We need a pneumatic chipping hammer for our road-repair and demolition customers. They break concrete, masonry and asphalt with points and narrow chisels, all day, in dust and rain. It has to take the round 25 x 75 mm shank with the 41 x 13 mm collar (ISO 1180), and it hangs on hoses with the usual 42 mm claw couplings, at up to 6.3 bar with oil mist in the air. They want at least 50 J a blow and 1,400 blows a minute. Their compressors can spare about 20 l/s for one tool. One man carries it up ladders, so keep it under 11 kg and 530 mm long without the chisel.

It should run only while he pushes on the handle, with no more than 150 N of palm force at mid grip, and stop when he lets go. It must start in any position, even with only 3 bar left at the end of a long hose. His knuckles need guarding, and a gloved hand needs 100 mm of width. People will run it with the chisel off the work; the chisel must not fly out and nothing may break. Chisels get changed on site without tools. Sound power has to stay within 105 dB(A), the limit for hand-held breakers of this weight.

Plan on 3,000 a year. We're a forging and machining shop for steel tools. Two limits to remember: we have no gun drill, and our internal grinder reaches only about six bore diameters deep.

# The design

**1. What the brief loads the tool with**

- Air: 6.3 bar, or 0.63 N/mm², on every pressurised face.
- A blow with the chisel off the work: its energy has to be caught inside the tool. Catching 40 J over 5 mm with a steadily rising force peaks at 2 x 40 / 0.005 = 16 kN. This is the worst load on whatever holds the chisel.
- The hand: I allow 250 N on the control, since people lean on it.

**2. Bore and stroke**

I choose a 34 mm bore and a 114 mm stroke. Full pressure gives 0.63 x 908 = 572 N, and 572 x 0.114 = 65 J before losses. A slimmer 30 mm bore has 445 N and needs 146 mm for the same 65 J. With an equal piston mass, each stroke takes about 28% longer, which would drop an expected 1,550 blows a minute to about 1,200. That misses the rate.

The piston weighs 0.57 kg (72 cm³ of steel). Its 33.95 mm head runs with 0.05 mm clearance, sealed by oil. Its 23.96 mm stem strikes the shank.

**3. Distributing the air**

A piston that does all its own porting saves a valve, but it can come to rest where neither end gets useful air. The tool must start in any position, so I use a separate ring valve round the cylinder's rear end, on the tool's axis.

The ring moves 1 mm. Up, it feeds the front chamber; down, it feeds the rear. Three small springs hold it up with about 8 N each (1.46 N/mm x 5.35 mm), against a ring weight of 0.4 N, so every start begins with a return stroke.

Front air runs through two channels in the cylinder wall. At 158 mm deep and 6.5 mm wide they are 24 diameters long. Without a gun drill I step them: 7 mm for the first 82 mm, then 6.5 mm. A 3 mm ring groove meters the air into the front chamber.

Trapped air cushions both ends of the bore: 15 mm beyond the rear feed holes and 32 mm ahead of the front groove.

**4. A cylinder the grinder can finish**

The cylinder is 306 mm long and 64 mm across its body, in case-hardened 16MnCr5. The front 15 mm of the bore is relieved to 34.5 mm. That leaves 202 mm to grind, or 5.9 diameters.

Four 11 mm exhaust ports open in four flats, which also give the vice a hold. The chisel bushing is a separate pressed-in piece, because it wears first.

**5. Holding the handle on**

Bolts alongside the cylinder would need lugs where the exhaust room has to go. I screw the handle on instead, M68 x 2, against a disc spring that clamps the valve plate with about 10 kN. Air pushes the handle off with only 0.63 x 3,217 = 2.0 kN.

A lock pin stops unscrewing. Three holes in the handle and four in the cylinder line up every 30 degrees, or 0.17 mm of spring travel. The muffler covers the pin, so it cannot fall out.

**6. A handle that is also the throttle**

An open grip is lighter but leaves the knuckles bare, so the handle is a closed loop with the grip across the tool's axis. It is forged C45, and its post holds the throttle.

A palm lever in the grip presses a pin, which pushes a 14 mm polyurethane ball off an 8 mm seat. Air on the seat gives 32 N and the spring 4 N. With the pin 110 mm and mid grip 39.5 mm from the pivot, the palm needs 36 x 110 / 39.5 = 100 N. A 10 mm seat would need 149 N, which leaves no margin.

The lever turns 2 degrees and lifts the ball 3.7 mm, then its toe lands on the slot's floor. Excess palm force therefore goes into the handle.

**7. Catching a free chisel**

A swinging latch is quicker to open, but it hangs 16 kN on a hinge and leaves the nose open to grit. I use a screwed cap of forged 42CrMo4, M56 x 4. The thinnest ring that carries the 16 kN, at the relief behind the cylinder's thread, sees 16,000 / 746 = 21 MPa. Even five times that at a thread root, 107 MPa, stays below the 200 MPa or more that 16MnCr5 bears in fatigue.

A TPU buffer in the cap meets the collar after 10 mm and should give about 5 mm. The piston has 36 mm of overtravel, so it still hits the chisel and not the cylinder. An O-ring under the cap's mouth keeps grit out and brakes the cap for nearly four of its five turns.

**8. Exhaust**

A rubber muffler, 102 mm across, makes a room round the ports. Nine 6 mm holes let the air out on one side.

**9. Making it, at 3,000 a year**

- Handle, lever, cap: drop-forged, then machined. They need draft, round edges and stock on machined faces. The handle parts in the plane of its loop, and a straight drill reaches every passage.
- Cylinder, piston, bushing, valve plate: turned from 16MnCr5 bar, case-hardened, ground. The cylinder needs a thread relief and a run-out for the grinding wheel.
- Valve ring: turned from 42CrMo4 tube, hardened, ground on both seats and in the bore.
- Throttle pin: O1 tool steel, hardened, centreless ground.
- Plug, inlet bushing, lock pin: turned. The plug's hexagon is milled; the bushing starts as hexagon bar.
- Muffler and buffer: moulded, in NBR and TPU.
- Springs: coiled, with closed ends.
- Bought: claw coupling with seals, ball, disc spring, lever pin, O-rings, plug seal.

**10. Assembly**

1. Press the bushing into the cylinder and fit both O-rings.
2. Drop in the oiled piston, stem first, then valve springs, ring, plate and disc spring.
3. On the handle, insert the throttle pin and pin the lever. From below, add ball, spring, seal and the plug, with threadlocker.
4. Screw in the inlet bushing and the coupling, with threadlocker.
5. Screw the handle on until the disc spring is pressed about 0.7 mm and two holes meet. Insert the lock pin.
6. Push the muffler on from the nose until its lip snaps in.
7. Push the buffer into the cap and screw the cap on.
8. Test for leaks, starting and blow rate.

**11. Check against the brief**

| Target | Verdict |
|---|---|
| Shank 25 x 75, collar 41 x 13 | Met: 25 H8 bushing, 75 mm from nose to piston at the blow, 47.5 mm cap bore round the collar |
| 42 mm claw coupling | Met: bought to DIN 3489, claws 42 mm apart |
| 50 J a blow | Missed: estimated 38 to 41 J, to be tested |
| 1,400 blows a minute | To be tested; estimated 1,550 or more |
| 20 l/s of air | Missed: estimated 26 to 28 l/s, to be tested |
| Under 11 kg | Met as drawn: about 10 kg from the pieces' volumes, before the idle stop, the catch and any springing |
| Under 530 mm | Met as drawn: 478 mm, about 485 with the lever lifted, before the idle stop and any springing |
| Palm force 150 N | Met: 100 N at mid grip; it reaches 150 N only 26 mm from the pivot |
| Stops on release | Met by the spring-closed ball: 4 N at the pin, against a lever of about 3 N centred nearer the pivot; leakage to be tested |
| Starts in any position, at 3 bar | To be tested |
| Guarded knuckles, 100 mm | Met: 112 mm for gloved fingers 25 mm thick, held against the grip |
| Free chisel held | Missed: stress in cap and cylinder is low, but the cap can unscrew and idle blows may overheat the buffer; buffer life to be tested once both are cured |
| Chisel change without tools | Five turns by hand, plus opening the catch that the cap still needs; O-ring drag to be tested |
| 105 dB(A) | To be tested |
| All day in dust, rain and oil mist | Not shown: O-rings seal the cap's mouth and the handle, but the cap's tip, the lever's slot and the muffler's holes are open; needs an endurance run |
| 3,000 a year, shop limits | Grinding met: 5.9 diameters. Open: a drilling trial of the stepped channels, and the machine hours for 3,000 |

Blow and air pull against each other. Filling the swept volume to full pressure on every blow already takes 0.104 l x 7.3 x 26 = 20 l/s. Larger ports raise both figures, smaller ones lower both, and I have settled between. The brief wants 50 x 23.3 / 20 = 58 J from a litre of air; this tool gives about 41 x 26 / 28 = 38 J. I ask the buyer: will 38 J on 28 l/s do, or which comes first? The answer may change bore and ports, so I need it before release.

Other weak spots; I accept all but the idle blows, the air cushion, the cap's lock, the blade width and the vibration:

- Idle blows do not stop by themselves; they go into the buffer until the lever is released. That is 40 J x 26 = 1 kW into 28 g of TPU; if only a tenth stays as heat, it warms by 2 degrees a second. Before release the tool needs an idle stop, such as a longer cap that lets the chisel drop out of the piston's reach.
- Without a chisel, the piston should idle on its air cushion. The first prototype must confirm it; if the piston strikes the floor, the cushion must be lengthened.
- The cap has no lock beyond its O-ring. If it shakes loose the chisel flies out, so before release it needs a catch that opens by hand and has held through blows off the work. I still have to work out how it locks the cap at whatever angle the thread tightens, since backing off 30 degrees to meet a hole would leave 0.33 mm of play, and what keeps it shut under the blows.
- A blade wider than the buffer's 27 mm bore will not pass through the cap. I ask the buyer how wide their chisels are; above 27 mm the buffer's bore must grow, above 31 mm the cap's too.
- The inlet bushing's parallel thread is sealed in the handle only by threadlocker.
- The wall outside the channels thins to 2 mm at the handle's O-ring groove.
- The plug's hexagon only just clears the muffler on a flat; a corner would dent the rubber.
- Vibration is not worked out, and men will hold this rigid handle all day. Before release it must be measured at the grip; above the legal daily limit, the loop needs springing from its socket, which must stay screwed down to clamp the valve plate, and the length and weight this costs, together with the idle stop and the catch, must stay within the 45 mm and 1 kg to spare.

The model doesn't have any of these changes yet: its cap still has no catch, nothing stops its idle blows, its handle is still rigid, and its bore and ports are still those from before the buyer's answer.

design.py (build123d, millimetres) builds the pieces and their assembly, and ends with product, the parts list, where each made piece names the folder of its shop programs. Its other words: bodies: what moves as one, the first standing still; joins: how the copies of a body hold; joints: a tree, each at 0 in the pose drawn; holds_by: the pair that keeps a setting, or hand, or load; stops: copies that meet at the end of a range; followers: pushed along until they touch; springs: their two ends; order: each copy with the way it comes from, and how far; show: about six seconds of the product at work; stands: false if it is held, hung or bolted down; comes_out: pulls right out; yearly: how many are made in a year; spec: the ratings, loads, sizes and flows of such a product.

FILE: design.py
from functools import cache
from math import cos, degrees, radians, sin, sqrt, tan

from build123d import *


DRAFT, FORGE_STOCK = 7, 1.5  # of the forgings
END_DRAFT, END_STOCK = 3.5, 4  # on their ends, which are machined off
DRILL_POINT, SEAT_POINT = 118, 140  # of twist drills, and of the one that cuts the throttle's seat
EDGE = 0.5  # chamfer on small edges
HEAD_PITCH, CAP_PITCH = 2, 4  # of the handle's and the cap's thread
HEAD_RELIEF_W, CAP_RELIEF_W, RELIEF_UNDER, RELIEF_OVER = 4, 7, 5.5, 0.5  # behind those threads: widths, and diameter under or over theirs
PIPE_D, PIPE_PITCH = 26.44, 1.814

# Piston: at 6.3 bar about 1,600 blows a minute of 41 J, on 28 l/s of air
BORE, STROKE = 34, 114
SHANK_D, SHANK_L = 25, 75  # round chisel shank 25 x 75, ISO 1180, with a collar of 41 x 13
PISTON_D, PISTON_HEAD_L = BORE - 0.05, 55
STEM_BORE, STEM_PLAY, STEM_L, STEM_ROOT_R = 24, 0.04, 50, 2.5  # the stem seals the front chamber from 8.5 before the blow; behind that, an empty bushing vents it
STRIKER_D, STRIKER_RAMP = 22, 3  # its face, and the lead-in behind it
OIL_GROOVES, OIL_GROOVE_R, OIL_GROOVE_DEPTH = (13, 27, 41), 1.5, 0.6  # above the shoulder
OVERTRAVEL = 36  # from the point of impact to the floor of the bore; without a chisel the piston idles on air above that floor
FRONT_CUSHION, REAR_CUSHION = 32, 15  # air trapped beyond the ports at each end of the bore

# Cylinder: heights from its nose
CYLINDER_D, CYLINDER_L = 64, 306
NOSE_D, NOSE_L = 44, 47
CAP_THREAD_D, CAP_THREAD_L = 56, 20  # M56 x 4
CAP_LAND_D, CAP_LAND_TOP, BODY_Z = 59.8, 99, 107
CAP_RING_ID, CAP_RING_CORD, CAP_RING_Z, CAP_GROOVE_W = 54, 4, 79.5, 5.4  # brakes the cap over four of its five turns
MUFFLER_Z, LIP_GROOVE_D, LIP_H = 151, 61, 5
EXHAUST_D, EXHAUST_Z, PORTS = 11, 196, 4
FLATS_AF, FLATS_L, FLATS_R = 50, 64, 2  # one round each port, for the vice and to save weight
HEAD_THREAD_D, HEAD_THREAD_Z, HEAD_THREAD_L = 68, 246, 16  # M68 x 2
HEAD_LAND_D, HEAD_RING_ID, HEAD_RING_CORD, HEAD_RING_Z, HEAD_GROOVE_W = 63.8, 60, 2.5, 273, 3.4  # the ring clears the handle's thread
SEAT_Z, SPIGOT_D = 279, 39.94
FEED_D, FEED_COUNT = 6, 8  # from the valve to the rear chamber
PORT_D, PORT_W = 47, 3  # ring groove that feeds the front chamber; its width meters the return air
RUNOUT_D, RUNOUT_L = 34.5, 15  # above the bore's floor, beyond the grinding wheel's reach
CHANNELS, CHANNEL_D, CHANNEL_R, CHANNEL_TURN = 2, 6.5, 24.5, 45  # from the valve to that groove, between the flats
CHANNEL_PILOT_D, CHANNEL_PILOT_L = 7, 82  # stepped for want of a gun drill
BUSHING_SEAT_D, BUSHING_D, BUSHING_L, BUSHING_MOUTH, BUSHING_LEAD_IN = 35, 35.04, 58, 2, 1  # a press fit
BUSHING_BORE = SHANK_D + 0.05  # closes to 25 H8 when pressed in
LEDGE_D, LEDGE_L = 31, 3  # stops the bushing, and leaves 3 of its back face free for a puller
RECESS_D, RECESS_L = 40, 17  # behind it: room for the puller's claws, the shank's end and the air before the stem

# Distributing valve
RING_D, RING_BORE, RING_T, RING_RECESS_D, RING_RECESS_H, VALVE_TRAVEL = 60, 40, 5, 57, 2, 1
RING_CHAMFER = 1  # leaves a guide of 2: the seats stop a tilt at 1 degree, and the bore is free to 1.4
RING_CORNER_R = 0.8  # against quench cracks
LIFTERS, LIFTER_D, LIFTER_WIRE, LIFTER_COILS, LIFTER_FREE = 3, 4, 0.5, 10, 20.5  # springs that start the hammer and help the ring up after each blow
LIFTER_POCKET_D, LIFTER_POCKET_L, LIFTER_TURN = 4.5, 12, 15  # between the channels
PLATE_BORE, PLATE_ROOM_D, PLATE_ROOM_TOP_D, PLATE_ROOM_H, PLATE_T = 40.1, 56, 49, 6.5, 6
PLATE_D, PLATE_RIM_H, PLATE_FLARE_H, PLATE_CORNER_R = 50, 5, 12, 0.8
PLATE_BOSS_D, PLATE_BOSS_H, PLATE_BOSS_R = 24.6, 2.5, 0.5  # centres the disc spring
PLATE_DEPTH = CYLINDER_L - SEAT_Z - RING_T - VALVE_TRAVEL
DISC_D, DISC_BORE, DISC_T, DISC_FREE = 50, 25.4, 3, 4.1  # disc spring EN 16983 A 50: 12 kN at 0.82 of travel
DISC_H = DISC_FREE - 0.7  # as fitted: it clamps the plate and loads the handle's thread with 10 kN

# Handle: heights from the mouth of its socket; outlines are corners (x, z, radius)
HANDLE_Z = 230  # the mouth, on the cylinder
LOOP_T, LOOP_EDGE_R, FOOT_EDGE_R = 28, 9, 4
GRIP_TOP, GRIP_UNDER, POST_X, BOW_X, RIB_X, FOOT_X, FOOT_Z = 173, 137.5, -67, 94, 41.5, -74, 30
ROOT_X = -30  # where post and inlet boss begin, inside the socket
LOOP = [(FOOT_X, FOOT_Z), (ROOT_X, FOOT_Z), (ROOT_X, 10), (RIB_X, 10), (RIB_X, 62, 45), (BOW_X, 103, 40),
        (BOW_X, GRIP_TOP, 48), (POST_X, GRIP_TOP, 22), (POST_X, 90, 30), (FOOT_X, 60, 30)]
OPENING = [(-47, GRIP_UNDER, 16), (-47, 110, 19), (-19, 94, 65), (46, 94, 60), (72, 110, 19), (72, GRIP_UNDER, 16)]
SOCKET_D, SOCKET_H, SOCKET_CROWN_R, SOCKET_EDGE_R, SOCKET_BLEND_R = 80, 93, 220, 3, 4
COLLAR_D, COLLAR_H = 84, 27
SKIRT_L, SOCKET_THREAD_L, SOCKET_CORE_D, CHAMBER_D = 15, 18, 65.8, 64
CEILING = CYLINDER_L + PLATE_T + DISC_H - HANDLE_Z
INLET_X, INLET_Z, INLET_BOSS_D, INLET_BLEND_R = -93, 73, 38, 11
INLET_TAP_L, INLET_CORE_D, INLET_CORE_L, INLET_WAY_D = 17, 24.5, 21, 14
THROTTLE_X, THROTTLE_FACE = -58, 32
THROTTLE_BORE_D, THROTTLE_BORE_TOP, THROAT_D, THROAT_TOP, GUIDE_D = 18.5, 79, 8, 106, 5  # at 6.3 bar the lever opens with 100 N at mid grip
OUTLET_D, OUTLET_Z, OUTLET_ANGLE = 10.5, 103, 52  # from the throat down to the valve chamber
SLOT_W, SLOT_FLOOR = 8, 145  # 2 of play for the lever's web, which stays as forged
PIVOT_X, PIVOT_Z, PIVOT_D = 52, 158, 8
LOCK_D, LOCK_HOLE_D, LOCK_Z, LOCK_END_R = 8, 9, 9, 25.5  # lock pin, kept in by the muffler
SOCKET_LOCKS, CYLINDER_LOCKS = 3, 4  # holes for it: two meet every 30 degrees, or 0.17 of the disc spring's travel

# Palm lever: from its pivot
PAD_W, PAD_EDGE_R, WEB_T, WEB_ROOT_R = 19, 4, 6, 1.5
TOE, HEEL = (-118, -9), (0, -11.5)  # ends of the milled underside; the toe stops on the floor of the slot
ARCH = [(HEEL[0], -13.5), (10, -3, 5), (29, -3, 5), (35, -8)]  # behind the pivot: too far from that floor for grit to hold the lever down
LEVER = [(TOE[0], -11), *ARCH, (38.5, -3.5), (19.5, 22.5, 45), (-109, 31.5, 17), (-112, 12, 4), (-117, 6, 10)]
LEVER_RECESS = [(-130, -25), (46, -25), (25, 15, 50), (-101, 24, 12), (-108, 16, 3), (-130, 16)]
LEVER_LIFTED = -3.3  # where the pad's tail meets the bow
LEVER_EYE_D = 8.3
SPRING_PIN_WALL, SPRING_PIN_CHAMFER, SPRING_PIN_SLOT = 1.5, 1.8, 1  # ISO 8752 8 x 28

# Throttle
BALL_D = 14  # polyurethane
PIN_D, PIN_TIP_D, PIN_TIP_L, PIN_CHAMFER = GUIDE_D - 0.04, 3, 28, 0.8
SPRING_D, SPRING_WIRE, SPRING_COILS, SPRING_FREE = 11, 0.9, 10, 40.5
PLUG_D, PLUG_PITCH, PLUG_L, PLUG_TAP_L, PLUG_RELIEF_D, PLUG_RELIEF_W = 20, 1.5, 25, 26, 17.6, 3  # M20 x 1.5
PLUG_COLLAR_D, PLUG_COLLAR_T, PLUG_AF, PLUG_HEX_H = 24, 4, 13, 10.5
POCKET_D, POCKET_L = 11.5, 20
SEAL_D, SEAL_T = 24, 1.5  # DIN 7603 20 x 24 x 1.5, centred by the plug's neck
LOCK_PIN_D, LOCK_PIN_L, PULL_D, PULL_L, PULL_CORE_D, PULL_CORE_L = LOCK_D - 0.2, 16, 4, 6, 3.3, 9

# Inlet bushing and claw coupling (DIN 3489, claws 42 apart)
NIPPLE_AF, NIPPLE_HEX_L = 32, 9
NIPPLE_THREAD_L, NIPPLE_RELIEF_D, NIPPLE_RELIEF_W, NIPPLE_BORE = 14, 23.6, 3, 16
COUPLING_AF, COUPLING_NECK_D, COUPLING_NECK_L, COUPLING_HEX_L, COUPLING_FACE, COUPLING_TURN = 32, 29, 3.5, 13, 29, 10
COUPLING_FLANGE_D, CLAW_GAP, CLAW_W, LUG_D, LUG_W, PIP_D = 40, 42, 23, 45, 16, 8
CLAW = [(15, 16.5), (29, 18.5, 8), (29, 40, 8), (17, 40, 1.5), (17, 35), (CLAW_GAP / 2, 35), (CLAW_GAP / 2, 27), (15, 27)]
COUPLING_BORE, COUPLING_SEAL_D, COUPLING_SEAL_SUNK, COUPLING_SEAL_H = 19, 33, 7, 10.5
COUPLING_WASHER_D, COUPLING_WASHER_T = 26, 3  # seals on the bushing's end

# Muffler: heights from its small end
MUFFLER_D, MUFFLER_L, MUFFLER_END_D, MUFFLER_TAPER_L = 102, 100, 74, 38
WAVES, WAVE_PITCH, WAVE_DEPTH, WAVE_R, WAVE_Z = 3, 10.5, 1.3, 5, 45
MUFFLER_WALL, MUFFLER_MOUTH_D, LIP_D = 5, COLLAR_D - 1, LIP_GROOVE_D - 1  # 90 Shore A, tight on collar and groove
VENT_D, VENT_PITCH, VENT_ROWS = 6, 10, ((5, 23.5), (4, 16))  # holes in the row, height

# Retainer cap: heights from its tip
CAP_L, CAP_TIP_D, CAP_NOSE_L, CAP_BODY_D, CAP_STEP_Z, CAP_BAND_D, CAP_BAND_Z = 158, 38, 23, 58, 98, 66, 103
CAP_HOLE_D, CAP_FLOOR, CAP_FLOOR_D, CAP_CONE_L, CAP_BORE_D = 31, 12, 37, 12, 47.5
CAP_SEAT_Z, CAP_MOUTH_D, CAP_MOUTH_L, CAP_LEAD_IN = 107, 60, 30, 3.5
RIB_ANGLES, RIB_FROM, RIB_TO, RIB_R, RIB_H, CAP_TURN = (22.5, 38.5), 32, 85, 2.5, 0.8, 16
BUFFER_D, BUFFER_BORE, BUFFER_H = 45, 27, 25  # 95 Shore A: meets a free chisel after 10 and gives under 6; a drift through the tip pushes it out
BUFFER_RIBS, BUFFER_RIB_R, BUFFER_GRIP = 3, 1.5, 0.15  # they alone touch the cap's bore

# Worked out
BORE_Z = SHANK_L + STEM_L - OVERTRAVEL
PORT_Z = BORE_Z + FRONT_CUSHION
FEED_Z = CYLINDER_L - REAR_CUSHION - FEED_D / 2
RECESS_Z = BUSHING_L + LEDGE_L
STEM_D = STEM_BORE - STEM_PLAY
CAP_RELIEF = (CAP_THREAD_D - RELIEF_UNDER, NOSE_L + CAP_THREAD_L, CAP_RELIEF_W)  # the cylinder's grooves: root diameter, lower edge, width
CAP_GROOVE = (CAP_RING_ID, CAP_RING_Z - CAP_GROOVE_W / 2, CAP_GROOVE_W)
LIP_GROOVE = (LIP_GROOVE_D, MUFFLER_Z, LIP_H)
HEAD_GROOVE = (HEAD_RING_ID, HEAD_RING_Z - HEAD_GROOVE_W / 2, HEAD_GROOVE_W)
ROOT_CLEAR_D = STEM_BORE + 2 * STEM_ROOT_R
PLATE_TOP = PLATE_DEPTH + PLATE_T
RING_Z = SEAT_Z + VALVE_TRAVEL
LIFTER_Z = SEAT_Z - LIFTER_POCKET_L - (LIFTER_POCKET_D - LIFTER_D) / 2 / tan(radians(DRILL_POINT / 2))
LIFTER_L = RING_Z + RING_RECESS_H - LIFTER_Z
NOSE_AT = CAP_SEAT_Z - NOSE_L
HANDLE_AT = NOSE_AT + HANDLE_Z
PISTON_L = STEM_L + PISTON_HEAD_L
PISTON_TRAVEL = CYLINDER_L - BORE_Z - PISTON_HEAD_L
BALL_SEAT_Z = THROTTLE_BORE_TOP + (THROTTLE_BORE_D - THROAT_D) / 2 / tan(radians(SEAT_POINT / 2))
BALL_Z = BALL_SEAT_Z - sqrt(BALL_D**2 - THROAT_D**2) / 2
CAP_TURNS = (CAP_L - CAP_MOUTH_L - CAP_SEAT_Z) / CAP_PITCH + 1  # until it is off its thread
NIPPLE_END = NIPPLE_HEX_L / 2 + NIPPLE_THREAD_L
PLUG_Z = THROTTLE_FACE - SEAL_T
SPRING_Z = PLUG_Z + PLUG_L - POCKET_L
SPRING_L = BALL_Z - sqrt(BALL_D**2 - (SPRING_D - 2 * SPRING_WIRE) ** 2) / 2 - SPRING_Z
UNDERSIDE_SLOPE = (HEEL[1] - TOE[1]) / (HEEL[0] - TOE[0])
PIN_ARM = PIVOT_X - THROTTLE_X
PIN_L = PIVOT_Z + TOE[1] + UNDERSIDE_SLOPE * (-PIN_ARM - TOE[0] + PIN_D / 2 - PIN_CHAMFER) - BALL_Z - BALL_D / 2
LEVER_PRESSED = degrees((PIVOT_Z + TOE[1] - SLOT_FLOOR) / -TOE[0])
BALL_LIFT = PIN_ARM * radians(LEVER_PRESSED)
OUTLET_WAY = (cos(radians(OUTLET_ANGLE)), 0, -sin(radians(OUTLET_ANGLE)))
UP = (Align.CENTER, Align.CENTER, Align.MIN)


def outline(corners):
    """A face through corners (x, y), or (x, y, radius) where they are rounded."""
    with BuildSketch() as sketch:
        Polygon(*[corner[:2] for corner in corners], align=None)
        for x, y, radius in (corner for corner in corners if len(corner) == 3):
            fillet(sketch.vertices().sort_by_distance((x, y, 0))[0], radius)
    return sketch.sketch


def turned(profile):
    """A body about Z through corners (diameter, z) or (diameter, z, radius)."""
    with BuildPart() as body:
        with BuildSketch(Plane.XZ):
            add(outline([(d / 2, *rest) for d, *rest in profile]))
        revolve(axis=Axis.Z)
    return body.part


def drilled(d, depth, point=DRILL_POINT):
    """A blind hole up Z, with the drill's point."""
    return turned([(0, 0), (d, 0), (d, depth), (0, depth + d / 2 / tan(radians(point / 2)))])


def die_half(face, depth, edge_r, above):
    """What one die forms in front of the XZ plane: drafted, its edges rounded above a height."""
    with BuildPart() as half:
        with BuildSketch(Plane.XZ):
            add(face)
        extrude(amount=depth)
        draft(half.faces().filter_by(Plane.XZ, reverse=True), Plane.XZ, DRAFT)
        fillet([e for e in half.faces().sort_by(Axis.Y)[0].edges() if e.center().Z > above], edge_r)
    return half.part


def drafted_end(end, inward):
    """The two planes that close a forging's end with draft; they meet in the parting, outside the finished face."""
    way = Vector(inward)
    return [Plane(Vector(end) - way * END_STOCK, z_dir=way + Vector(0, side * tan(radians(END_DRAFT)), 0)) for side in (1, -1)]


@cache
def handle_forging():
    socket_stock_d = COLLAR_D + 2 * FORGE_STOCK
    with BuildPart() as socket:  # its top is arched, for draft
        Cylinder(SOCKET_D / 2, SOCKET_H + 1, align=UP)
        with Locations(Plane.YZ.shift_origin((0, 0, SOCKET_H - SOCKET_CROWN_R))):
            Cylinder(SOCKET_CROWN_R, 2 * SOCKET_D, mode=Mode.INTERSECT)
        fillet(socket.faces().sort_by(Axis.Z)[-1].edges(), SOCKET_EDGE_R)
    with BuildPart() as forging:
        add(die_half(outline(LOOP) - outline(OPENING), LOOP_T / 2, LOOP_EDGE_R, FOOT_Z + 5))
        mirror(about=Plane.XZ)
        fillet([e for e in forging.edges() if e.center().X < ROOT_X - 1 and FOOT_Z + 0.1 < e.center().Z < FOOT_Z + 3], FOOT_EDGE_R)
        # Inlet boss, blended into the post
        with Locations(Plane((ROOT_X, 0, INLET_Z), x_dir=(0, 1, 0), z_dir=(-1, 0, 0))):
            Cylinder(INLET_BOSS_D / 2, ROOT_X - INLET_X + 10, align=UP)
        fillet([e for e in forging.edges(Select.NEW) if e.center().X < ROOT_X - 1], INLET_BLEND_R)
        # Socket, blended into the loop
        add(socket.part)
        fillet([e for e in forging.edges(Select.NEW) if abs(e.center().Y) > 8], SOCKET_BLEND_R)
        # Collar for the muffler
        add(turned([(0, -10), (socket_stock_d, -10), (socket_stock_d, COLLAR_H - 2, 3), (SOCKET_D - 4, COLLAR_H + 5), (0, COLLAR_H + 5)]))
        for plane in drafted_end((0, 0, 0), (0, 0, 1)) + drafted_end((INLET_X, 0, 0), (1, 0, 0)):
            split(bisect_by=plane)
    return forging.part


def socket_bore(thread_d=HEAD_THREAD_D):
    """The inside, from the mouth to the ceiling."""
    skirt_d, relief_end = HEAD_THREAD_D + RELIEF_OVER, SKIRT_L + SOCKET_THREAD_L + HEAD_RELIEF_W
    return [(skirt_d + 2, 0), (skirt_d, 1), (skirt_d, SKIRT_L), (thread_d, SKIRT_L), (thread_d, relief_end),
            (SOCKET_CORE_D, relief_end), (CHAMBER_D, relief_end + 2.5), (CHAMBER_D, CEILING)]


def make_handle():
    inlet = Plane((INLET_X, 0, INLET_Z), z_dir=(1, 0, 0))
    with BuildPart() as handle:
        add(handle_forging())
        # Turned: mouth, muffler collar, throttle face, threaded socket
        add(turned([(0, -20), (200, -20), (200, THROTTLE_FACE), (COLLAR_D, THROTTLE_FACE), (COLLAR_D, 1.5), (COLLAR_D - 3, 0),
                    *socket_bore(), (0, CEILING)]), mode=Mode.SUBTRACT)
        with Locations((0, 0, SKIRT_L + SOCKET_THREAD_L)):
            Cylinder((HEAD_THREAD_D + RELIEF_OVER) / 2, HEAD_RELIEF_W, align=UP, mode=Mode.SUBTRACT)
        # Inlet
        split(bisect_by=inlet)
        with Locations(inlet):
            Cylinder(PIPE_D / 2, INLET_TAP_L, align=UP, mode=Mode.SUBTRACT)
            Cylinder(INLET_CORE_D / 2, INLET_CORE_L, align=UP, mode=Mode.SUBTRACT)
            Cylinder(INLET_WAY_D / 2, THROTTLE_X - INLET_X, align=UP, mode=Mode.SUBTRACT)
        # Throttle: plug thread, bore with the ball's seat, throat, pin guide, outlet
        with Locations((THROTTLE_X, 0, THROTTLE_FACE)):
            Cylinder(PLUG_D / 2, PLUG_TAP_L, align=UP, mode=Mode.SUBTRACT)
            add(drilled(THROTTLE_BORE_D, THROTTLE_BORE_TOP - THROTTLE_FACE, SEAT_POINT), mode=Mode.SUBTRACT)
            add(drilled(THROAT_D, THROAT_TOP - THROTTLE_FACE), mode=Mode.SUBTRACT)
            Cylinder(GUIDE_D / 2, GRIP_TOP, align=UP, mode=Mode.SUBTRACT)
        with Locations(Plane((THROTTLE_X, 0, OUTLET_Z), z_dir=-Vector(OUTLET_WAY)).offset(THROTTLE_X)):
            add(drilled(OUTLET_D, -THROTTLE_X), mode=Mode.SUBTRACT)
        # Lever slot, pivot hole, lock pin holes
        with Locations((0, 0, SLOT_FLOOR)):
            Box(2 * BOW_X, SLOT_W, GRIP_TOP, align=UP, mode=Mode.SUBTRACT)
        with Locations(Plane.XZ.shift_origin((PIVOT_X, 0, PIVOT_Z))):
            Hole(PIVOT_D / 2, LOOP_T)
        with PolarLocations(0, SOCKET_LOCKS, 90), Locations(Pos(Z=LOCK_Z) * Rot(Y=90)):
            Cylinder(LOCK_D / 2, COLLAR_D, align=UP, mode=Mode.SUBTRACT)
    return handle.part


@cache
def lever_forging():
    recess = die_half(outline(LEVER_RECESS), (PAD_W - WEB_T) / 2 + 1, WEB_ROOT_R, -20)
    with BuildPart() as forging:
        add(die_half(outline(LEVER), PAD_W / 2, PAD_EDGE_R, 0))
        add(recess.mirror(Plane.XZ.offset(PAD_W / 4 + 0.5)), mode=Mode.SUBTRACT)
        mirror(about=Plane.XZ)
    return forging.part


def make_lever():
    with BuildPart() as lever:
        add(lever_forging())
        split(bisect_by=Plane((TOE[0], 0, TOE[1]), z_dir=(-UNDERSIDE_SLOPE, 0, 1)))
        with Locations(Plane.XZ):
            Hole(LEVER_EYE_D / 2, PAD_W)
    return lever.part

def cylinder_nose():
    """The outside, from the nose to the body."""
    relief_d, relief_z, relief_w = CAP_RELIEF
    land_z = relief_z + relief_w
    return [(NOSE_D - 2, 0), (NOSE_D, 1), (NOSE_D, NOSE_L), (relief_d, NOSE_L), (CAP_THREAD_D, NOSE_L + 2), (CAP_THREAD_D, land_z),
            (CAP_LAND_D - 2, land_z), (CAP_LAND_D, land_z + 1), (CAP_LAND_D, CAP_LAND_TOP), (CYLINDER_D, BODY_Z)]

def cylinder_head():
    """The outside, from the body over the handle's thread to the spigot."""
    thread_end = HEAD_THREAD_Z + HEAD_THREAD_L
    return [(CYLINDER_D, HEAD_THREAD_Z - 5), (HEAD_THREAD_D, HEAD_THREAD_Z), (HEAD_THREAD_D, thread_end),
            (HEAD_LAND_D, thread_end + 2), (HEAD_LAND_D, SEAT_Z - 1), (HEAD_LAND_D - 2, SEAT_Z),
            (SPIGOT_D, SEAT_Z), (SPIGOT_D, CYLINDER_L - PLATE_CORNER_R), (SPIGOT_D - 2 * PLATE_CORNER_R, CYLINDER_L)]


def cylinder_bore():
    """The inside, from the nose: the bushing's seat and ledge, the recess, the stem's bore, the run-out, the piston's bore."""
    recess_end, root_z, runout_end = RECESS_Z + RECESS_L, BORE_Z - STEM_ROOT_R, BORE_Z + RUNOUT_L
    return [(BUSHING_SEAT_D + 2, 0), (BUSHING_SEAT_D, 1), (BUSHING_SEAT_D, BUSHING_L), (LEDGE_D, BUSHING_L), (LEDGE_D, RECESS_Z),
            (RECESS_D, RECESS_Z), (RECESS_D, recess_end), (STEM_BORE, recess_end), (STEM_BORE, root_z),
            (ROOT_CLEAR_D, root_z), (ROOT_CLEAR_D, BORE_Z), (RUNOUT_D, BORE_Z), (RUNOUT_D, runout_end), (BORE, runout_end), (BORE, CYLINDER_L)]


def make_cylinder():
    with BuildPart() as cylinder:
        add(turned(cylinder_nose() + cylinder_head() + cylinder_bore()[::-1]))
        for d, z, w in (CAP_RELIEF, CAP_GROOVE, LIP_GROOVE, HEAD_GROOVE):
            add(Pos(Z=z) * make_tube(HEAD_THREAD_D, d, w), mode=Mode.SUBTRACT)
        # Front port and its channels, exhaust ports, feed holes
        with Locations((0, 0, PORT_Z)):
            Cylinder(PORT_D / 2, PORT_W, align=UP, mode=Mode.SUBTRACT)
        with PolarLocations(CHANNEL_R, CHANNELS, CHANNEL_TURN), Locations(Pos(Z=SEAT_Z) * Rot(X=180)):
            add(drilled(CHANNEL_PILOT_D, CHANNEL_PILOT_L), mode=Mode.SUBTRACT)
            add(drilled(CHANNEL_D, SEAT_Z - PORT_Z), mode=Mode.SUBTRACT)
        for d, z, count in ((EXHAUST_D, EXHAUST_Z, PORTS), (FEED_D, FEED_Z, FEED_COUNT)):
            with PolarLocations(0, count), Locations(Pos(Z=z) * Rot(Y=90)):
                Cylinder(d / 2, CYLINDER_D, align=UP, mode=Mode.SUBTRACT)
        # Pockets of the valve springs
        with PolarLocations(CHANNEL_R, LIFTERS, LIFTER_TURN), Locations(Pos(Z=SEAT_Z) * Rot(X=180)):
            add(drilled(LIFTER_POCKET_D, LIFTER_POCKET_L), mode=Mode.SUBTRACT)
        # Flats, and holes for the lock pin
        with BuildSketch(Plane.YZ, Plane.XZ), Locations((0, EXHAUST_Z)), GridLocations(FLATS_AF + 20, 0, 2, 1):
            RectangleRounded(20, FLATS_L, FLATS_R)
        extrude(amount=CYLINDER_D / 2, both=True, mode=Mode.SUBTRACT)
        with PolarLocations(HEAD_THREAD_D / 2, CYLINDER_LOCKS), Locations(Pos(Z=HANDLE_Z + LOCK_Z) * Rot(Y=-90)):
            add(drilled(LOCK_HOLE_D, HEAD_THREAD_D / 2 - LOCK_END_R), mode=Mode.SUBTRACT)
    return cylinder.part


def piston_profile():
    return [(STRIKER_D, 0), (STEM_D, STRIKER_RAMP), (STEM_D, STEM_L, STEM_ROOT_R),
            (PISTON_D - 2 * EDGE, STEM_L), (PISTON_D, STEM_L + EDGE), (PISTON_D, PISTON_L - 1), (PISTON_D - 2, PISTON_L)]


def make_piston():
    with BuildPart() as piston:
        add(turned([(0, 0), *piston_profile(), (0, PISTON_L)]))
        with Locations([(0, 0, STEM_L + z) for z in OIL_GROOVES]):
            Torus(PISTON_D / 2 - OIL_GROOVE_DEPTH + OIL_GROOVE_R, OIL_GROOVE_R, mode=Mode.SUBTRACT)
    return piston.part


def make_chisel_bushing():
    with BuildPart() as bushing:
        Cylinder(BUSHING_D / 2, BUSHING_L, align=UP)
        Hole(BUSHING_BORE / 2)
        mouth, _, _, lead_in = bushing.edges().filter_by(GeomType.CIRCLE).sort_by(lambda e: e.center().Z + e.radius)
        chamfer(mouth, BUSHING_MOUTH)
        chamfer(lead_in, BUSHING_LEAD_IN)
    return bushing.part


def ring_inside():
    """From the lower seat: the recess over the channels, and the guide."""
    return [(RING_RECESS_D, 0), (RING_RECESS_D, RING_RECESS_H, RING_CORNER_R), (RING_BORE + 2 * RING_CHAMFER, RING_RECESS_H),
            (RING_BORE, RING_RECESS_H + RING_CHAMFER), (RING_BORE, RING_T)]


def make_valve_ring():
    return turned([(RING_D, RING_T), (RING_D, 0), *ring_inside()])


def plate_inside():
    """From the seat: the air room round the feed holes, and the register on the spigot."""
    return [(PLATE_ROOM_D, 0), (PLATE_ROOM_TOP_D, PLATE_ROOM_H, PLATE_CORNER_R), (PLATE_BORE, PLATE_ROOM_H), (PLATE_BORE, PLATE_DEPTH, PLATE_CORNER_R)]


def plate_back():
    """From the boss down to the rim."""
    return [(PLATE_BOSS_D, PLATE_TOP + PLATE_BOSS_H), (PLATE_BOSS_D, PLATE_TOP, PLATE_BOSS_R), (PLATE_D - 2, PLATE_TOP), (PLATE_D, PLATE_TOP - 1),
            (PLATE_D, PLATE_FLARE_H), (RING_D, PLATE_RIM_H)]


def make_valve_plate():
    return turned([(0, PLATE_TOP + PLATE_BOSS_H), *plate_back(), (RING_D, 0), *plate_inside(), (0, PLATE_DEPTH)])


def make_tube(d, bore, length):
    with BuildPart() as tube:
        Cylinder(d / 2, length, align=UP)
        Hole(bore / 2)
    return tube.part


def make_disc_spring():
    """Bought; as fitted, its inner edge down."""
    return turned([(DISC_BORE, 0), (DISC_D, DISC_H - DISC_T), (DISC_D, DISC_H), (DISC_BORE, DISC_T)])


def make_valve_spring():
    return make_tube(LIFTER_D, LIFTER_D - 2 * LIFTER_WIRE, LIFTER_L)


def make_throttle_spring():
    return make_tube(SPRING_D, SPRING_D - 2 * SPRING_WIRE, SPRING_L)


def pin_profile():
    return [(PIN_TIP_D - 2 * EDGE, 0), (PIN_TIP_D, EDGE), (PIN_TIP_D, PIN_TIP_L - 1), (PIN_D, PIN_TIP_L), (PIN_D, PIN_L - PIN_CHAMFER), (PIN_D - 2 * PIN_CHAMFER, PIN_L)]


def make_throttle_pin():
    return turned([(0, 0), *pin_profile(), (0, PIN_L)])


def plug_profile():
    """From the head to the thread's end; the collar's sealing face is at z = 0."""
    head_z, corners_d = -PLUG_COLLAR_T - PLUG_HEX_H, PLUG_AF + 2
    return [(PLUG_AF - 1, head_z), (corners_d, head_z + 1), (corners_d, -PLUG_COLLAR_T), (PLUG_COLLAR_D - 3, -PLUG_COLLAR_T), (PLUG_COLLAR_D, 1.5 - PLUG_COLLAR_T),
            (PLUG_COLLAR_D, 0), (PLUG_D, 0), (PLUG_D, PLUG_L - 1), (PLUG_D - 2, PLUG_L)]


def make_throttle_plug():
    with BuildPart() as plug:
        add(turned([(0, -PLUG_COLLAR_T - PLUG_HEX_H), *plug_profile(), (0, PLUG_L)]))
        add(Pos(Z=SEAL_T) * make_tube(PLUG_COLLAR_D, PLUG_RELIEF_D, PLUG_RELIEF_W), mode=Mode.SUBTRACT)
        with Locations((0, 0, PLUG_L)):
            Hole(POCKET_D / 2, POCKET_L)
        with BuildSketch(Plane.XY.offset(-PLUG_COLLAR_T)):
            Circle(PLUG_COLLAR_D / 2)
            RegularPolygon(PLUG_AF / 2, 6, major_radius=False, rotation=30, mode=Mode.SUBTRACT)
        extrude(amount=-PLUG_HEX_H, mode=Mode.SUBTRACT)
    return plug.part


def make_lock_pin():
    with BuildPart() as pin:
        Cylinder(LOCK_PIN_D / 2, LOCK_PIN_L, align=UP)
        chamfer(pin.edges().filter_by(GeomType.CIRCLE), EDGE)
        add(drilled(PULL_CORE_D, PULL_CORE_L), mode=Mode.SUBTRACT)
        Cylinder(PULL_D / 2, PULL_L, align=UP, mode=Mode.SUBTRACT)
    return pin.part


def nipple_profile():
    """One half, from its end to the hexagon's corners; the hexagon's middle is at z = 0."""
    face = NIPPLE_HEX_L / 2
    return [(PIPE_D - 3, NIPPLE_END), (PIPE_D, NIPPLE_END - 1.5), (PIPE_D, face), (NIPPLE_AF - 1, face), (NIPPLE_AF + 6, face - 2)]


def make_inlet_bushing():
    with BuildPart() as bushing:
        with BuildSketch():
            RegularPolygon(NIPPLE_AF / 2, 6, major_radius=False)
        extrude(amount=NIPPLE_END)
        add(turned([(NIPPLE_BORE, NIPPLE_END), *nipple_profile(), (NIPPLE_AF + 6, 0), (NIPPLE_BORE, 0)]), mode=Mode.INTERSECT)
        add(Pos(Z=NIPPLE_HEX_L / 2) * make_tube(NIPPLE_AF, NIPPLE_RELIEF_D, NIPPLE_RELIEF_W), mode=Mode.SUBTRACT)
        mirror(about=Plane.XY)
    return bushing.part


def muffler_inside():
    """From the lip to the mouth."""
    taper = (MUFFLER_D - MUFFLER_END_D) / MUFFLER_TAPER_L
    small_d = MUFFLER_END_D + taper * LIP_H - 2 * MUFFLER_WALL
    return [(LIP_D, 0), (LIP_D, LIP_H), (small_d, LIP_H), (MUFFLER_MOUTH_D, LIP_H + (MUFFLER_MOUTH_D - small_d) / taper), (MUFFLER_MOUTH_D, MUFFLER_L)]


def make_muffler():
    r = MUFFLER_D / 2
    with BuildPart() as muffler:
        with BuildSketch(Plane.XZ) as section:
            add(outline([(MUFFLER_END_D / 2, 0, 1), (r, MUFFLER_TAPER_L, 4), (r, MUFFLER_L, 1), *[(d / 2, z) for d, z in muffler_inside()[::-1]]]))
            with Locations([(r + WAVE_R - WAVE_DEPTH, WAVE_Z + k * WAVE_PITCH) for k in range(WAVES)]):
                Circle(WAVE_R, mode=Mode.SUBTRACT)
            fillet([v for v in section.vertices(Select.LAST) if v.X > r - 0.01], WAVE_R - 1)
        revolve(axis=Axis.Z)
        with BuildSketch(Plane.XZ):
            for count, z in VENT_ROWS:
                with Locations((0, z)), GridLocations(VENT_PITCH, 0, count, 1):
                    Circle(VENT_D / 2)
        extrude(amount=r, mode=Mode.SUBTRACT)
    return muffler.part


@cache
def cap_forging():
    band_d, rib_l = CAP_BAND_D + 2 * FORGE_STOCK, RIB_TO - RIB_FROM
    taper = (CAP_BODY_D - CAP_TIP_D) / CAP_NOSE_L
    rib = turned([(0, 0), (2 * RIB_R, 0, RIB_R - 0.3), (2 * RIB_R, rib_l, RIB_R - 0.3), (0, rib_l)])
    with BuildPart() as forging:
        add(turned([(0, -10), (CAP_TIP_D - 10 * taper, -10), (CAP_BODY_D, CAP_NOSE_L, 5), (CAP_BODY_D, CAP_STEP_Z, 6), (band_d, CAP_BAND_Z + 2, 2),
                    (band_d, CAP_L + 10), (0, CAP_L + 10)]))
        for plane in drafted_end((0, 0, 0), (0, 0, 1)) + drafted_end((0, 0, CAP_L), (0, 0, -1)):
            split(bisect_by=plane)
        for angle in (side + way * a for side in (90, 270) for way in (1, -1) for a in RIB_ANGLES):
            add(Rot(Z=angle) * Pos(CAP_BODY_D / 2 + RIB_H - RIB_R, 0, RIB_FROM) * rib)
    return forging.part


def cap_bore(thread_d=CAP_THREAD_D):
    """The inside, from the mouth to the buffer's floor."""
    mouth_z = CAP_L - CAP_MOUTH_L
    return [(CAP_MOUTH_D + 2.4, CAP_L), (CAP_MOUTH_D, CAP_L - CAP_LEAD_IN), (CAP_MOUTH_D, mouth_z), (thread_d, mouth_z), (thread_d, CAP_SEAT_Z),
            (CAP_BORE_D + 2 * EDGE, CAP_SEAT_Z), (CAP_BORE_D, CAP_SEAT_Z - EDGE), (CAP_BORE_D, CAP_FLOOR + CAP_CONE_L), (CAP_FLOOR_D, CAP_FLOOR), (CAP_HOLE_D, CAP_FLOOR)]


def make_retainer_cap():
    with BuildPart() as cap:
        add(cap_forging())
        # Turned: tip, band, and the bore with its thread and relief
        add(turned([(CAP_HOLE_D + 2, 0), (CAP_BAND_D, 0), (CAP_BAND_D, CAP_L - 1), (CAP_BAND_D - 2, CAP_L), *cap_bore(), (CAP_HOLE_D, 1)]), mode=Mode.INTERSECT)
        with Locations((0, 0, CAP_SEAT_Z)):
            Cylinder((CAP_THREAD_D + RELIEF_OVER) / 2, CAP_RELIEF_W, align=UP, mode=Mode.SUBTRACT)
    return cap.part


def make_chisel_buffer():
    cone = (CAP_BORE_D - CAP_FLOOR_D) / CAP_CONE_L
    ribs_d = CAP_BORE_D + 2 * BUFFER_GRIP
    with BuildPart() as buffer:
        with BuildSketch():
            Circle(BUFFER_D / 2)
            with PolarLocations(ribs_d / 2 - BUFFER_RIB_R, BUFFER_RIBS):
                Circle(BUFFER_RIB_R)
        extrude(amount=BUFFER_H)
        add(turned([(BUFFER_BORE, 0), (CAP_FLOOR_D, 0), (CAP_FLOOR_D + cone * BUFFER_H, BUFFER_H), (BUFFER_BORE, BUFFER_H)]), mode=Mode.INTERSECT)
    return buffer.part


def make_claw_coupling():
    """Bought. Its threaded mouth is at z = 0."""
    flange_z = COUPLING_NECK_L + COUPLING_HEX_L
    with BuildPart() as coupling:
        with BuildSketch():
            RegularPolygon(COUPLING_AF / 2, 6, major_radius=False, rotation=30)
        extrude(amount=flange_z)
        add(turned([(0, 0), (COUPLING_NECK_D, 0), (COUPLING_FLANGE_D, COUPLING_NECK_L + 2), (COUPLING_FLANGE_D, flange_z), (0, flange_z)]), mode=Mode.INTERSECT)
        add(turned([(0, flange_z), (COUPLING_FLANGE_D, flange_z, 2), (COUPLING_FLANGE_D, COUPLING_FACE, 1), (0, COUPLING_FACE)]))
        # Two claws, and two lugs with the pips that the other half's claws ride over
        with BuildSketch(Plane.XZ):
            add(outline(CLAW))
            mirror(about=Plane.YZ)
        extrude(amount=CLAW_W / 2, both=True)
        with BuildSketch(Plane.XY.offset(COUPLING_FACE)):
            RectangleRounded(LUG_W, LUG_D - 2, 5)
        extrude(amount=-PIP_D / 2 - 2)
        with Locations((0, 0, COUPLING_FACE - PIP_D / 2 - 1)), GridLocations(0, LUG_D + 2 - PIP_D, 1, 2):
            Sphere(PIP_D / 2)
        Cylinder(PIPE_D / 2, flange_z, align=UP, mode=Mode.SUBTRACT)
        with Locations((0, 0, COUPLING_FACE)):
            CounterBoreHole(COUPLING_BORE / 2, COUPLING_SEAL_D / 2, COUPLING_SEAL_SUNK)
    return coupling.part


def make_lever_pin():
    """Bought: a slotted spring pin."""
    with BuildPart() as pin:
        Cylinder(PIVOT_D / 2, LOOP_T)
        chamfer(pin.edges().filter_by(GeomType.CIRCLE), SPRING_PIN_CHAMFER, SPRING_PIN_WALL / 2)
        Hole(PIVOT_D / 2 - SPRING_PIN_WALL)
        with Locations((0, -PIVOT_D / 2)):
            Box(SPRING_PIN_SLOT, PIVOT_D, LOOP_T, mode=Mode.SUBTRACT)
    return pin.part


def make_o_ring(bore, cord):
    with BuildPart() as ring:
        Torus((bore + cord) / 2, cord / 2)
    return ring.part


def make_ball():
    with BuildPart() as ball:
        Sphere(BALL_D / 2)
    return ball.part


def on_cylinder(z):
    return Location((0, 0, NOSE_AT + z))


def on_throttle(z):
    return (THROTTLE_X, 0, HANDLE_AT + z)


def on_inlet(out, turn=0):
    """On the inlet's axis, this far out from the boss; the piece's x points to the front."""
    return Plane((INLET_X - out, 0, HANDLE_AT + INLET_Z), x_dir=(0, -1, 0), z_dir=(-1, 0, 0)).location * Rot(Z=turn)


PIVOT = (PIVOT_X, 0, HANDLE_AT + PIVOT_Z)
LIFTER_FEET = [(place.position.X, place.position.Y, NOSE_AT + LIFTER_Z) for place in PolarLocations(CHANNEL_R, LIFTERS, LIFTER_TURN)]

if __name__ == "__main__":
    assembly = Compound(children=[
        on_cylinder(0) * make_cylinder(),  # Cylinder-1
        on_cylinder(0) * make_chisel_bushing(),  # Chisel bushing-1
        on_cylinder(BORE_Z - STEM_L) * make_piston(),  # Piston-1
        *[Location(foot) * make_valve_spring() for foot in LIFTER_FEET],  # Valve spring
        on_cylinder(RING_Z) * make_valve_ring(),  # Valve ring-1
        on_cylinder(CYLINDER_L - PLATE_DEPTH) * make_valve_plate(),  # Valve plate-1
        on_cylinder(CYLINDER_L + PLATE_T) * make_disc_spring(),  # Disc spring-1
        on_cylinder(HEAD_RING_Z) * make_o_ring(HEAD_RING_ID, HEAD_RING_CORD),  # Handle O-ring-1
        on_cylinder(HANDLE_Z) * make_handle(),  # Handle-1
        Location((0, LOCK_END_R + LOCK_PIN_L, HANDLE_AT + LOCK_Z), (90, 0, 0)) * make_lock_pin(),  # Lock pin-1
        Location(PIVOT) * make_lever(),  # Palm lever-1
        Location(PIVOT, (90, 0, 0)) * make_lever_pin(),  # Lever pin-1
        Location(on_throttle(BALL_Z + BALL_D / 2)) * make_throttle_pin(),  # Throttle pin-1
        Location(on_throttle(BALL_Z)) * make_ball(),  # Throttle ball-1
        Location(on_throttle(SPRING_Z)) * make_throttle_spring(),  # Throttle spring-1
        Location(on_throttle(PLUG_Z)) * make_tube(SEAL_D, PLUG_D + 0.2, SEAL_T),  # Plug seal-1
        Location(on_throttle(PLUG_Z)) * make_throttle_plug(),  # Throttle plug-1
        on_inlet(NIPPLE_HEX_L / 2) * make_inlet_bushing(),  # Inlet bushing-1
        on_inlet(NIPPLE_HEX_L, COUPLING_TURN) * make_claw_coupling(),  # Claw coupling-1
        on_inlet(NIPPLE_HEX_L + COUPLING_FACE - COUPLING_SEAL_SUNK) * make_tube(COUPLING_SEAL_D, COUPLING_BORE, COUPLING_SEAL_H),  # Coupling seal-1
        on_inlet(NIPPLE_HEX_L + COUPLING_NECK_L + COUPLING_HEX_L - COUPLING_WASHER_T) * make_tube(COUPLING_WASHER_D, COUPLING_BORE, COUPLING_WASHER_T),  # Coupling washer-1
        on_cylinder(MUFFLER_Z) * make_muffler(),  # Muffler-1
        on_cylinder(CAP_RING_Z) * make_o_ring(CAP_RING_ID, CAP_RING_CORD),  # Cap O-ring-1
        Location((0, 0, CAP_FLOOR)) * make_chisel_buffer(),  # Chisel buffer-1
        Location((0, 0, 0), (0, 0, CAP_TURN)) * make_retainer_cap(),  # Retainer cap-1
    ])


def thread(male, d, pitch, start, end):
    """A thread between two points, or two heights on the piece's Z axis."""
    start, end = (p if isinstance(p, tuple) else (0, 0, p) for p in (start, end))
    return {"male": male, "d": d, "pitch": pitch, "from": start, "to": end}


def made(folder, material, finish, *threads):
    return {"folder": folder, "material": material, "finish": finish, **({"threads": threads} if threads else {})}


def put(copy, way, travel):
    return {"put": [copy], "from": way, "travel": travel}


ABOVE, BELOW, LEFT, FRONT, BACK = (0, 0, 1), (0, 0, -1), (-1, 0, 0), (0, -1, 0), (0, 1, 0)
COUPLING = "claw coupling DIN 3489, 42 mm, G3/4 female, with seals"
BLOW = [{"move": {"piston": OVERTRAVEL + STROKE}, "seconds": 0.5}, {"move": {"valve": VALVE_TRAVEL}, "seconds": 0.1},
        {"move": {"piston": OVERTRAVEL}, "seconds": 0.3}, {"move": {"valve": 0}, "seconds": 0.1}]

product = {
    "name": "Pneumatic pick hammer",
    "yearly": 3000,
    "pieces": {
        "Handle": made("handle", "steel C45", "zinc steel",
                       thread(False, HEAD_THREAD_D, HEAD_PITCH, SKIRT_L, SKIRT_L + SOCKET_THREAD_L),
                       thread(False, PLUG_D, PLUG_PITCH, (THROTTLE_X, 0, THROTTLE_FACE), (THROTTLE_X, 0, THROTTLE_FACE + PLUG_TAP_L)),
                       thread(False, PIPE_D, PIPE_PITCH, (INLET_X, 0, INLET_Z), (INLET_X + INLET_TAP_L, 0, INLET_Z))),
        "Palm lever": made("palm_lever", "steel C45", "blackened steel"),
        "Cylinder": made("cylinder", "case-hardening steel 16MnCr5", "blackened steel",
                         thread(True, CAP_THREAD_D, CAP_PITCH, NOSE_L, NOSE_L + CAP_THREAD_L),
                         thread(True, HEAD_THREAD_D, HEAD_PITCH, HEAD_THREAD_Z, HEAD_THREAD_Z + HEAD_THREAD_L)),
        "Piston": made("piston", "case-hardening steel 16MnCr5", "steel"),
        "Chisel bushing": made("chisel_bushing", "case-hardening steel 16MnCr5", "steel"),
        "Valve ring": made("valve_ring", "alloy steel 42CrMo4", "steel"),
        "Valve spring": made("valve_spring", "spring steel", "steel"),
        "Valve plate": made("valve_plate", "case-hardening steel 16MnCr5", "steel"),
        "Lock pin": made("lock_pin", "steel C45", "blackened steel"),
        "Throttle pin": made("throttle_pin", "tool steel O1", "steel"),
        "Throttle spring": made("throttle_spring", "spring steel", "steel"),
        "Throttle plug": made("throttle_plug", "free-cutting steel 11SMnPb30", "zinc steel", thread(True, PLUG_D, PLUG_PITCH, SEAL_T + PLUG_RELIEF_W, PLUG_L)),
        "Inlet bushing": made("inlet_bushing", "free-cutting steel 11SMnPb30", "nickel",
                              *[thread(True, PIPE_D, PIPE_PITCH, way * (NIPPLE_HEX_L / 2 + NIPPLE_RELIEF_W), way * NIPPLE_END) for way in (1, -1)]),
        "Muffler": made("muffler", "rubber NBR", "black plastic"),
        "Retainer cap": made("retainer_cap", "alloy steel 42CrMo4", "zinc steel", thread(False, CAP_THREAD_D, CAP_PITCH, CAP_SEAT_Z + CAP_RELIEF_W, CAP_L - CAP_MOUTH_L)),
        "Chisel buffer": made("chisel_buffer", "TPU", "amber plastic"),
        "Throttle ball": {"bought": f"polyurethane valve ball {BALL_D} mm, 90 Shore A, ground", "material": "TPU", "finish": "amber plastic", "grams": 2},
        "Disc spring": {"bought": "Belleville spring EN 16983 series A, 50 x 25.4 x 3, 4.1 free, drawn as fitted at 10 kN", "material": "spring steel 51CrV4", "finish": "blackened steel", "grams": 34},
        "Handle O-ring": {"bought": f"ORING {HEAD_RING_ID}x{HEAD_RING_CORD}", "material": "rubber NBR"},
        "Cap O-ring": {"bought": f"ORING {CAP_RING_ID}x{CAP_RING_CORD}", "material": "rubber NBR"},
        "Lever pin": {"bought": "slotted spring pin ISO 8752 8 x 28, heavy duty", "material": "spring steel", "finish": "blackened steel", "grams": 6},
        "Plug seal": {"bought": "flat sealing ring DIN 7603 20 x 24 x 1.5, aluminium", "material": "aluminium", "finish": "aluminium", "grams": 1},
        "Claw coupling": {"bought": COUPLING, "material": "cast iron", "finish": "zinc steel", "grams": 150,
                          "threads": [thread(False, PIPE_D, PIPE_PITCH, 0, COUPLING_NECK_L + COUPLING_HEX_L)]},
        "Coupling seal": {"bought": COUPLING, "material": "rubber NBR", "finish": "black rubber", "grams": 7},
        "Coupling washer": {"bought": COUPLING, "material": "rubber NBR", "finish": "black rubber", "grams": 1},
    },
    "bodies": {"frame": ["Cylinder-1"], "lever": ["Palm lever-1"], "pin": ["Throttle pin-1"], "ball": ["Throttle ball-1"],
               "valve": ["Valve ring-1"], "piston": ["Piston-1"], "cap": ["Retainer cap-1", "Chisel buffer-1"]},
    "joins": [["Chisel bushing-1", "Cylinder-1", "press"], ["Lever pin-1", "Handle-1", "press"],
              ["Muffler-1", "Cylinder-1", "snap"], ["Chisel buffer-1", "Retainer cap-1", "press"],
              ["Throttle plug-1", "Handle-1", "glue"], ["Inlet bushing-1", "Handle-1", "glue"],  # screwed in with a threadlocker that also seals
              ["Claw coupling-1", "Inlet bushing-1", "glue"]],  # likewise
    "joints": [
        {"name": "lever", "type": "hinge", "on": "frame", "moves": "lever", "at": PIVOT, "axis": FRONT, "range": [LEVER_LIFTED, LEVER_PRESSED]},
        {"name": "pin", "type": "slide", "on": "frame", "moves": "pin", "at": on_throttle(SLOT_FLOOR), "axis": BELOW, "range": [0, BALL_LIFT]},  # upside down it also follows the lifted lever
        {"name": "ball", "type": "slide", "on": "frame", "moves": "ball", "at": on_throttle(BALL_Z), "axis": BELOW, "range": [0, BALL_LIFT]},
        {"name": "valve", "type": "slide", "on": "frame", "moves": "valve", "at": (0, 0, NOSE_AT + RING_Z), "axis": BELOW, "range": [0, VALVE_TRAVEL]},
        {"name": "piston", "type": "slide", "on": "frame", "moves": "piston", "at": (0, 0, NOSE_AT + BORE_Z), "axis": ABOVE, "range": [0, PISTON_TRAVEL], "holds_by": "load"},
        {"name": "cap", "type": "screw", "on": "frame", "moves": "cap", "at": (0, 0, CAP_SEAT_Z), "axis": ABOVE, "pitch": CAP_PITCH,
         "range": [-360 * CAP_TURNS, 0], "comes_out": True, "holds_by": ["Cap O-ring-1", "Retainer cap-1"]},
    ],
    "stops": [{"joint": "lever", "at": LEVER_PRESSED, "between": ["Palm lever-1", "Handle-1"]},
              {"joint": "lever", "at": LEVER_LIFTED, "between": ["Palm lever-1", "Handle-1"]},
              {"joint": "valve", "at": 0, "between": ["Valve ring-1", "Valve plate-1"]},
              {"joint": "valve", "at": VALVE_TRAVEL, "between": ["Valve ring-1", "Cylinder-1"]},
              {"joint": "piston", "at": 0, "between": ["Piston-1", "Cylinder-1"]},
              {"joint": "piston", "at": PISTON_TRAVEL, "between": ["Piston-1", "Valve plate-1"]},
              {"joint": "cap", "at": 0, "between": ["Retainer cap-1", "Cylinder-1"]}],
    "followers": [{"joint": "pin", "between": ["Throttle pin-1", "Palm lever-1"], "toward": -1},
                  {"joint": "ball", "between": ["Throttle ball-1", "Throttle pin-1"], "toward": -1}],
    "springs": [{"copy": "Throttle spring-1", "from": ["frame", on_throttle(SPRING_Z)], "to": ["ball", on_throttle(SPRING_Z + SPRING_L)]},
                *[{"copy": f"Valve spring-{k}", "from": ["frame", (x, y, z)], "to": ["valve", (x, y, z + LIFTER_L)]} for k, (x, y, z) in enumerate(LIFTER_FEET, 1)]],
    "order": [
        {"put": ["Cylinder-1"]},
        put("Chisel bushing-1", BELOW, 65), put("Cap O-ring-1", BELOW, 85), put("Handle O-ring-1", ABOVE, 40),
        put("Piston-1", ABOVE, 275), *[put(f"Valve spring-{k + 1}", ABOVE, 45) for k in range(LIFTERS)],
        put("Valve ring-1", ABOVE, 30), put("Valve plate-1", ABOVE, 25), put("Disc spring-1", ABOVE, 10),
        {"group": "handle", "steps": [
            {"put": ["Handle-1"]},
            put("Throttle pin-1", ABOVE, 95), put("Palm lever-1", ABOVE, 35), put("Lever pin-1", FRONT, 35),
            put("Throttle ball-1", BELOW, 90), put("Throttle spring-1", BELOW, 80), put("Plug seal-1", BELOW, 40), put("Throttle plug-1", BELOW, 50),
            put("Inlet bushing-1", LEFT, 20), {"put": ["Claw coupling-1", "Coupling seal-1", "Coupling washer-1"], "from": LEFT, "travel": 20}]},
        put("@handle", ABOVE, 90), put("Lock pin-1", BACK, 25), put("Muffler-1", BELOW, 260),
        {"group": "cap", "steps": [{"put": ["Retainer cap-1"]}, put("Chisel buffer-1", ABOVE, 150)]},
        put("@cap", BELOW, 105),
    ],
    "show": [{"move": {"piston": OVERTRAVEL}, "seconds": 0.3}, {"move": {"lever": LEVER_PRESSED}, "seconds": 0.5}, *BLOW * 3,
             {"move": {"lever": 0, "piston": 0}, "seconds": 0.5}, {"move": {"cap": -180 * CAP_TURNS}, "seconds": 1.2}, {"move": {"cap": 0}, "seconds": 1.2}],
    "stands": False,
    "spec": {
        "size": [None, None, 480], "grams": 9700, "mates": [["Inlet bushing-1", "G3/4"]],
        "loads": [{"in": "Cylinder-1", "bar": 6.3}, {"in": "Handle-1", "bar": 6.3}, {"joint": "lever", "newtons": 250},
                  {"on": "Retainer cap-1", "newtons": 16000, "way": BELOW, "at": (0, 0, CAP_FLOOR)}],  # a free chisel landing on the buffer
        "flows": [{"of": "air", "bar": 6.3, "in": (INLET_X - NIPPLE_HEX_L - COUPLING_FACE, 0, HANDLE_AT + INLET_Z),
                   "out": (0, -40, NOSE_AT + MUFFLER_Z + VENT_ROWS[0][1]), "open": {"lever": LEVER_PRESSED, "valve": VALVE_TRAVEL}, "shut": {"lever": 0}, "bore": 8}],
    },
}
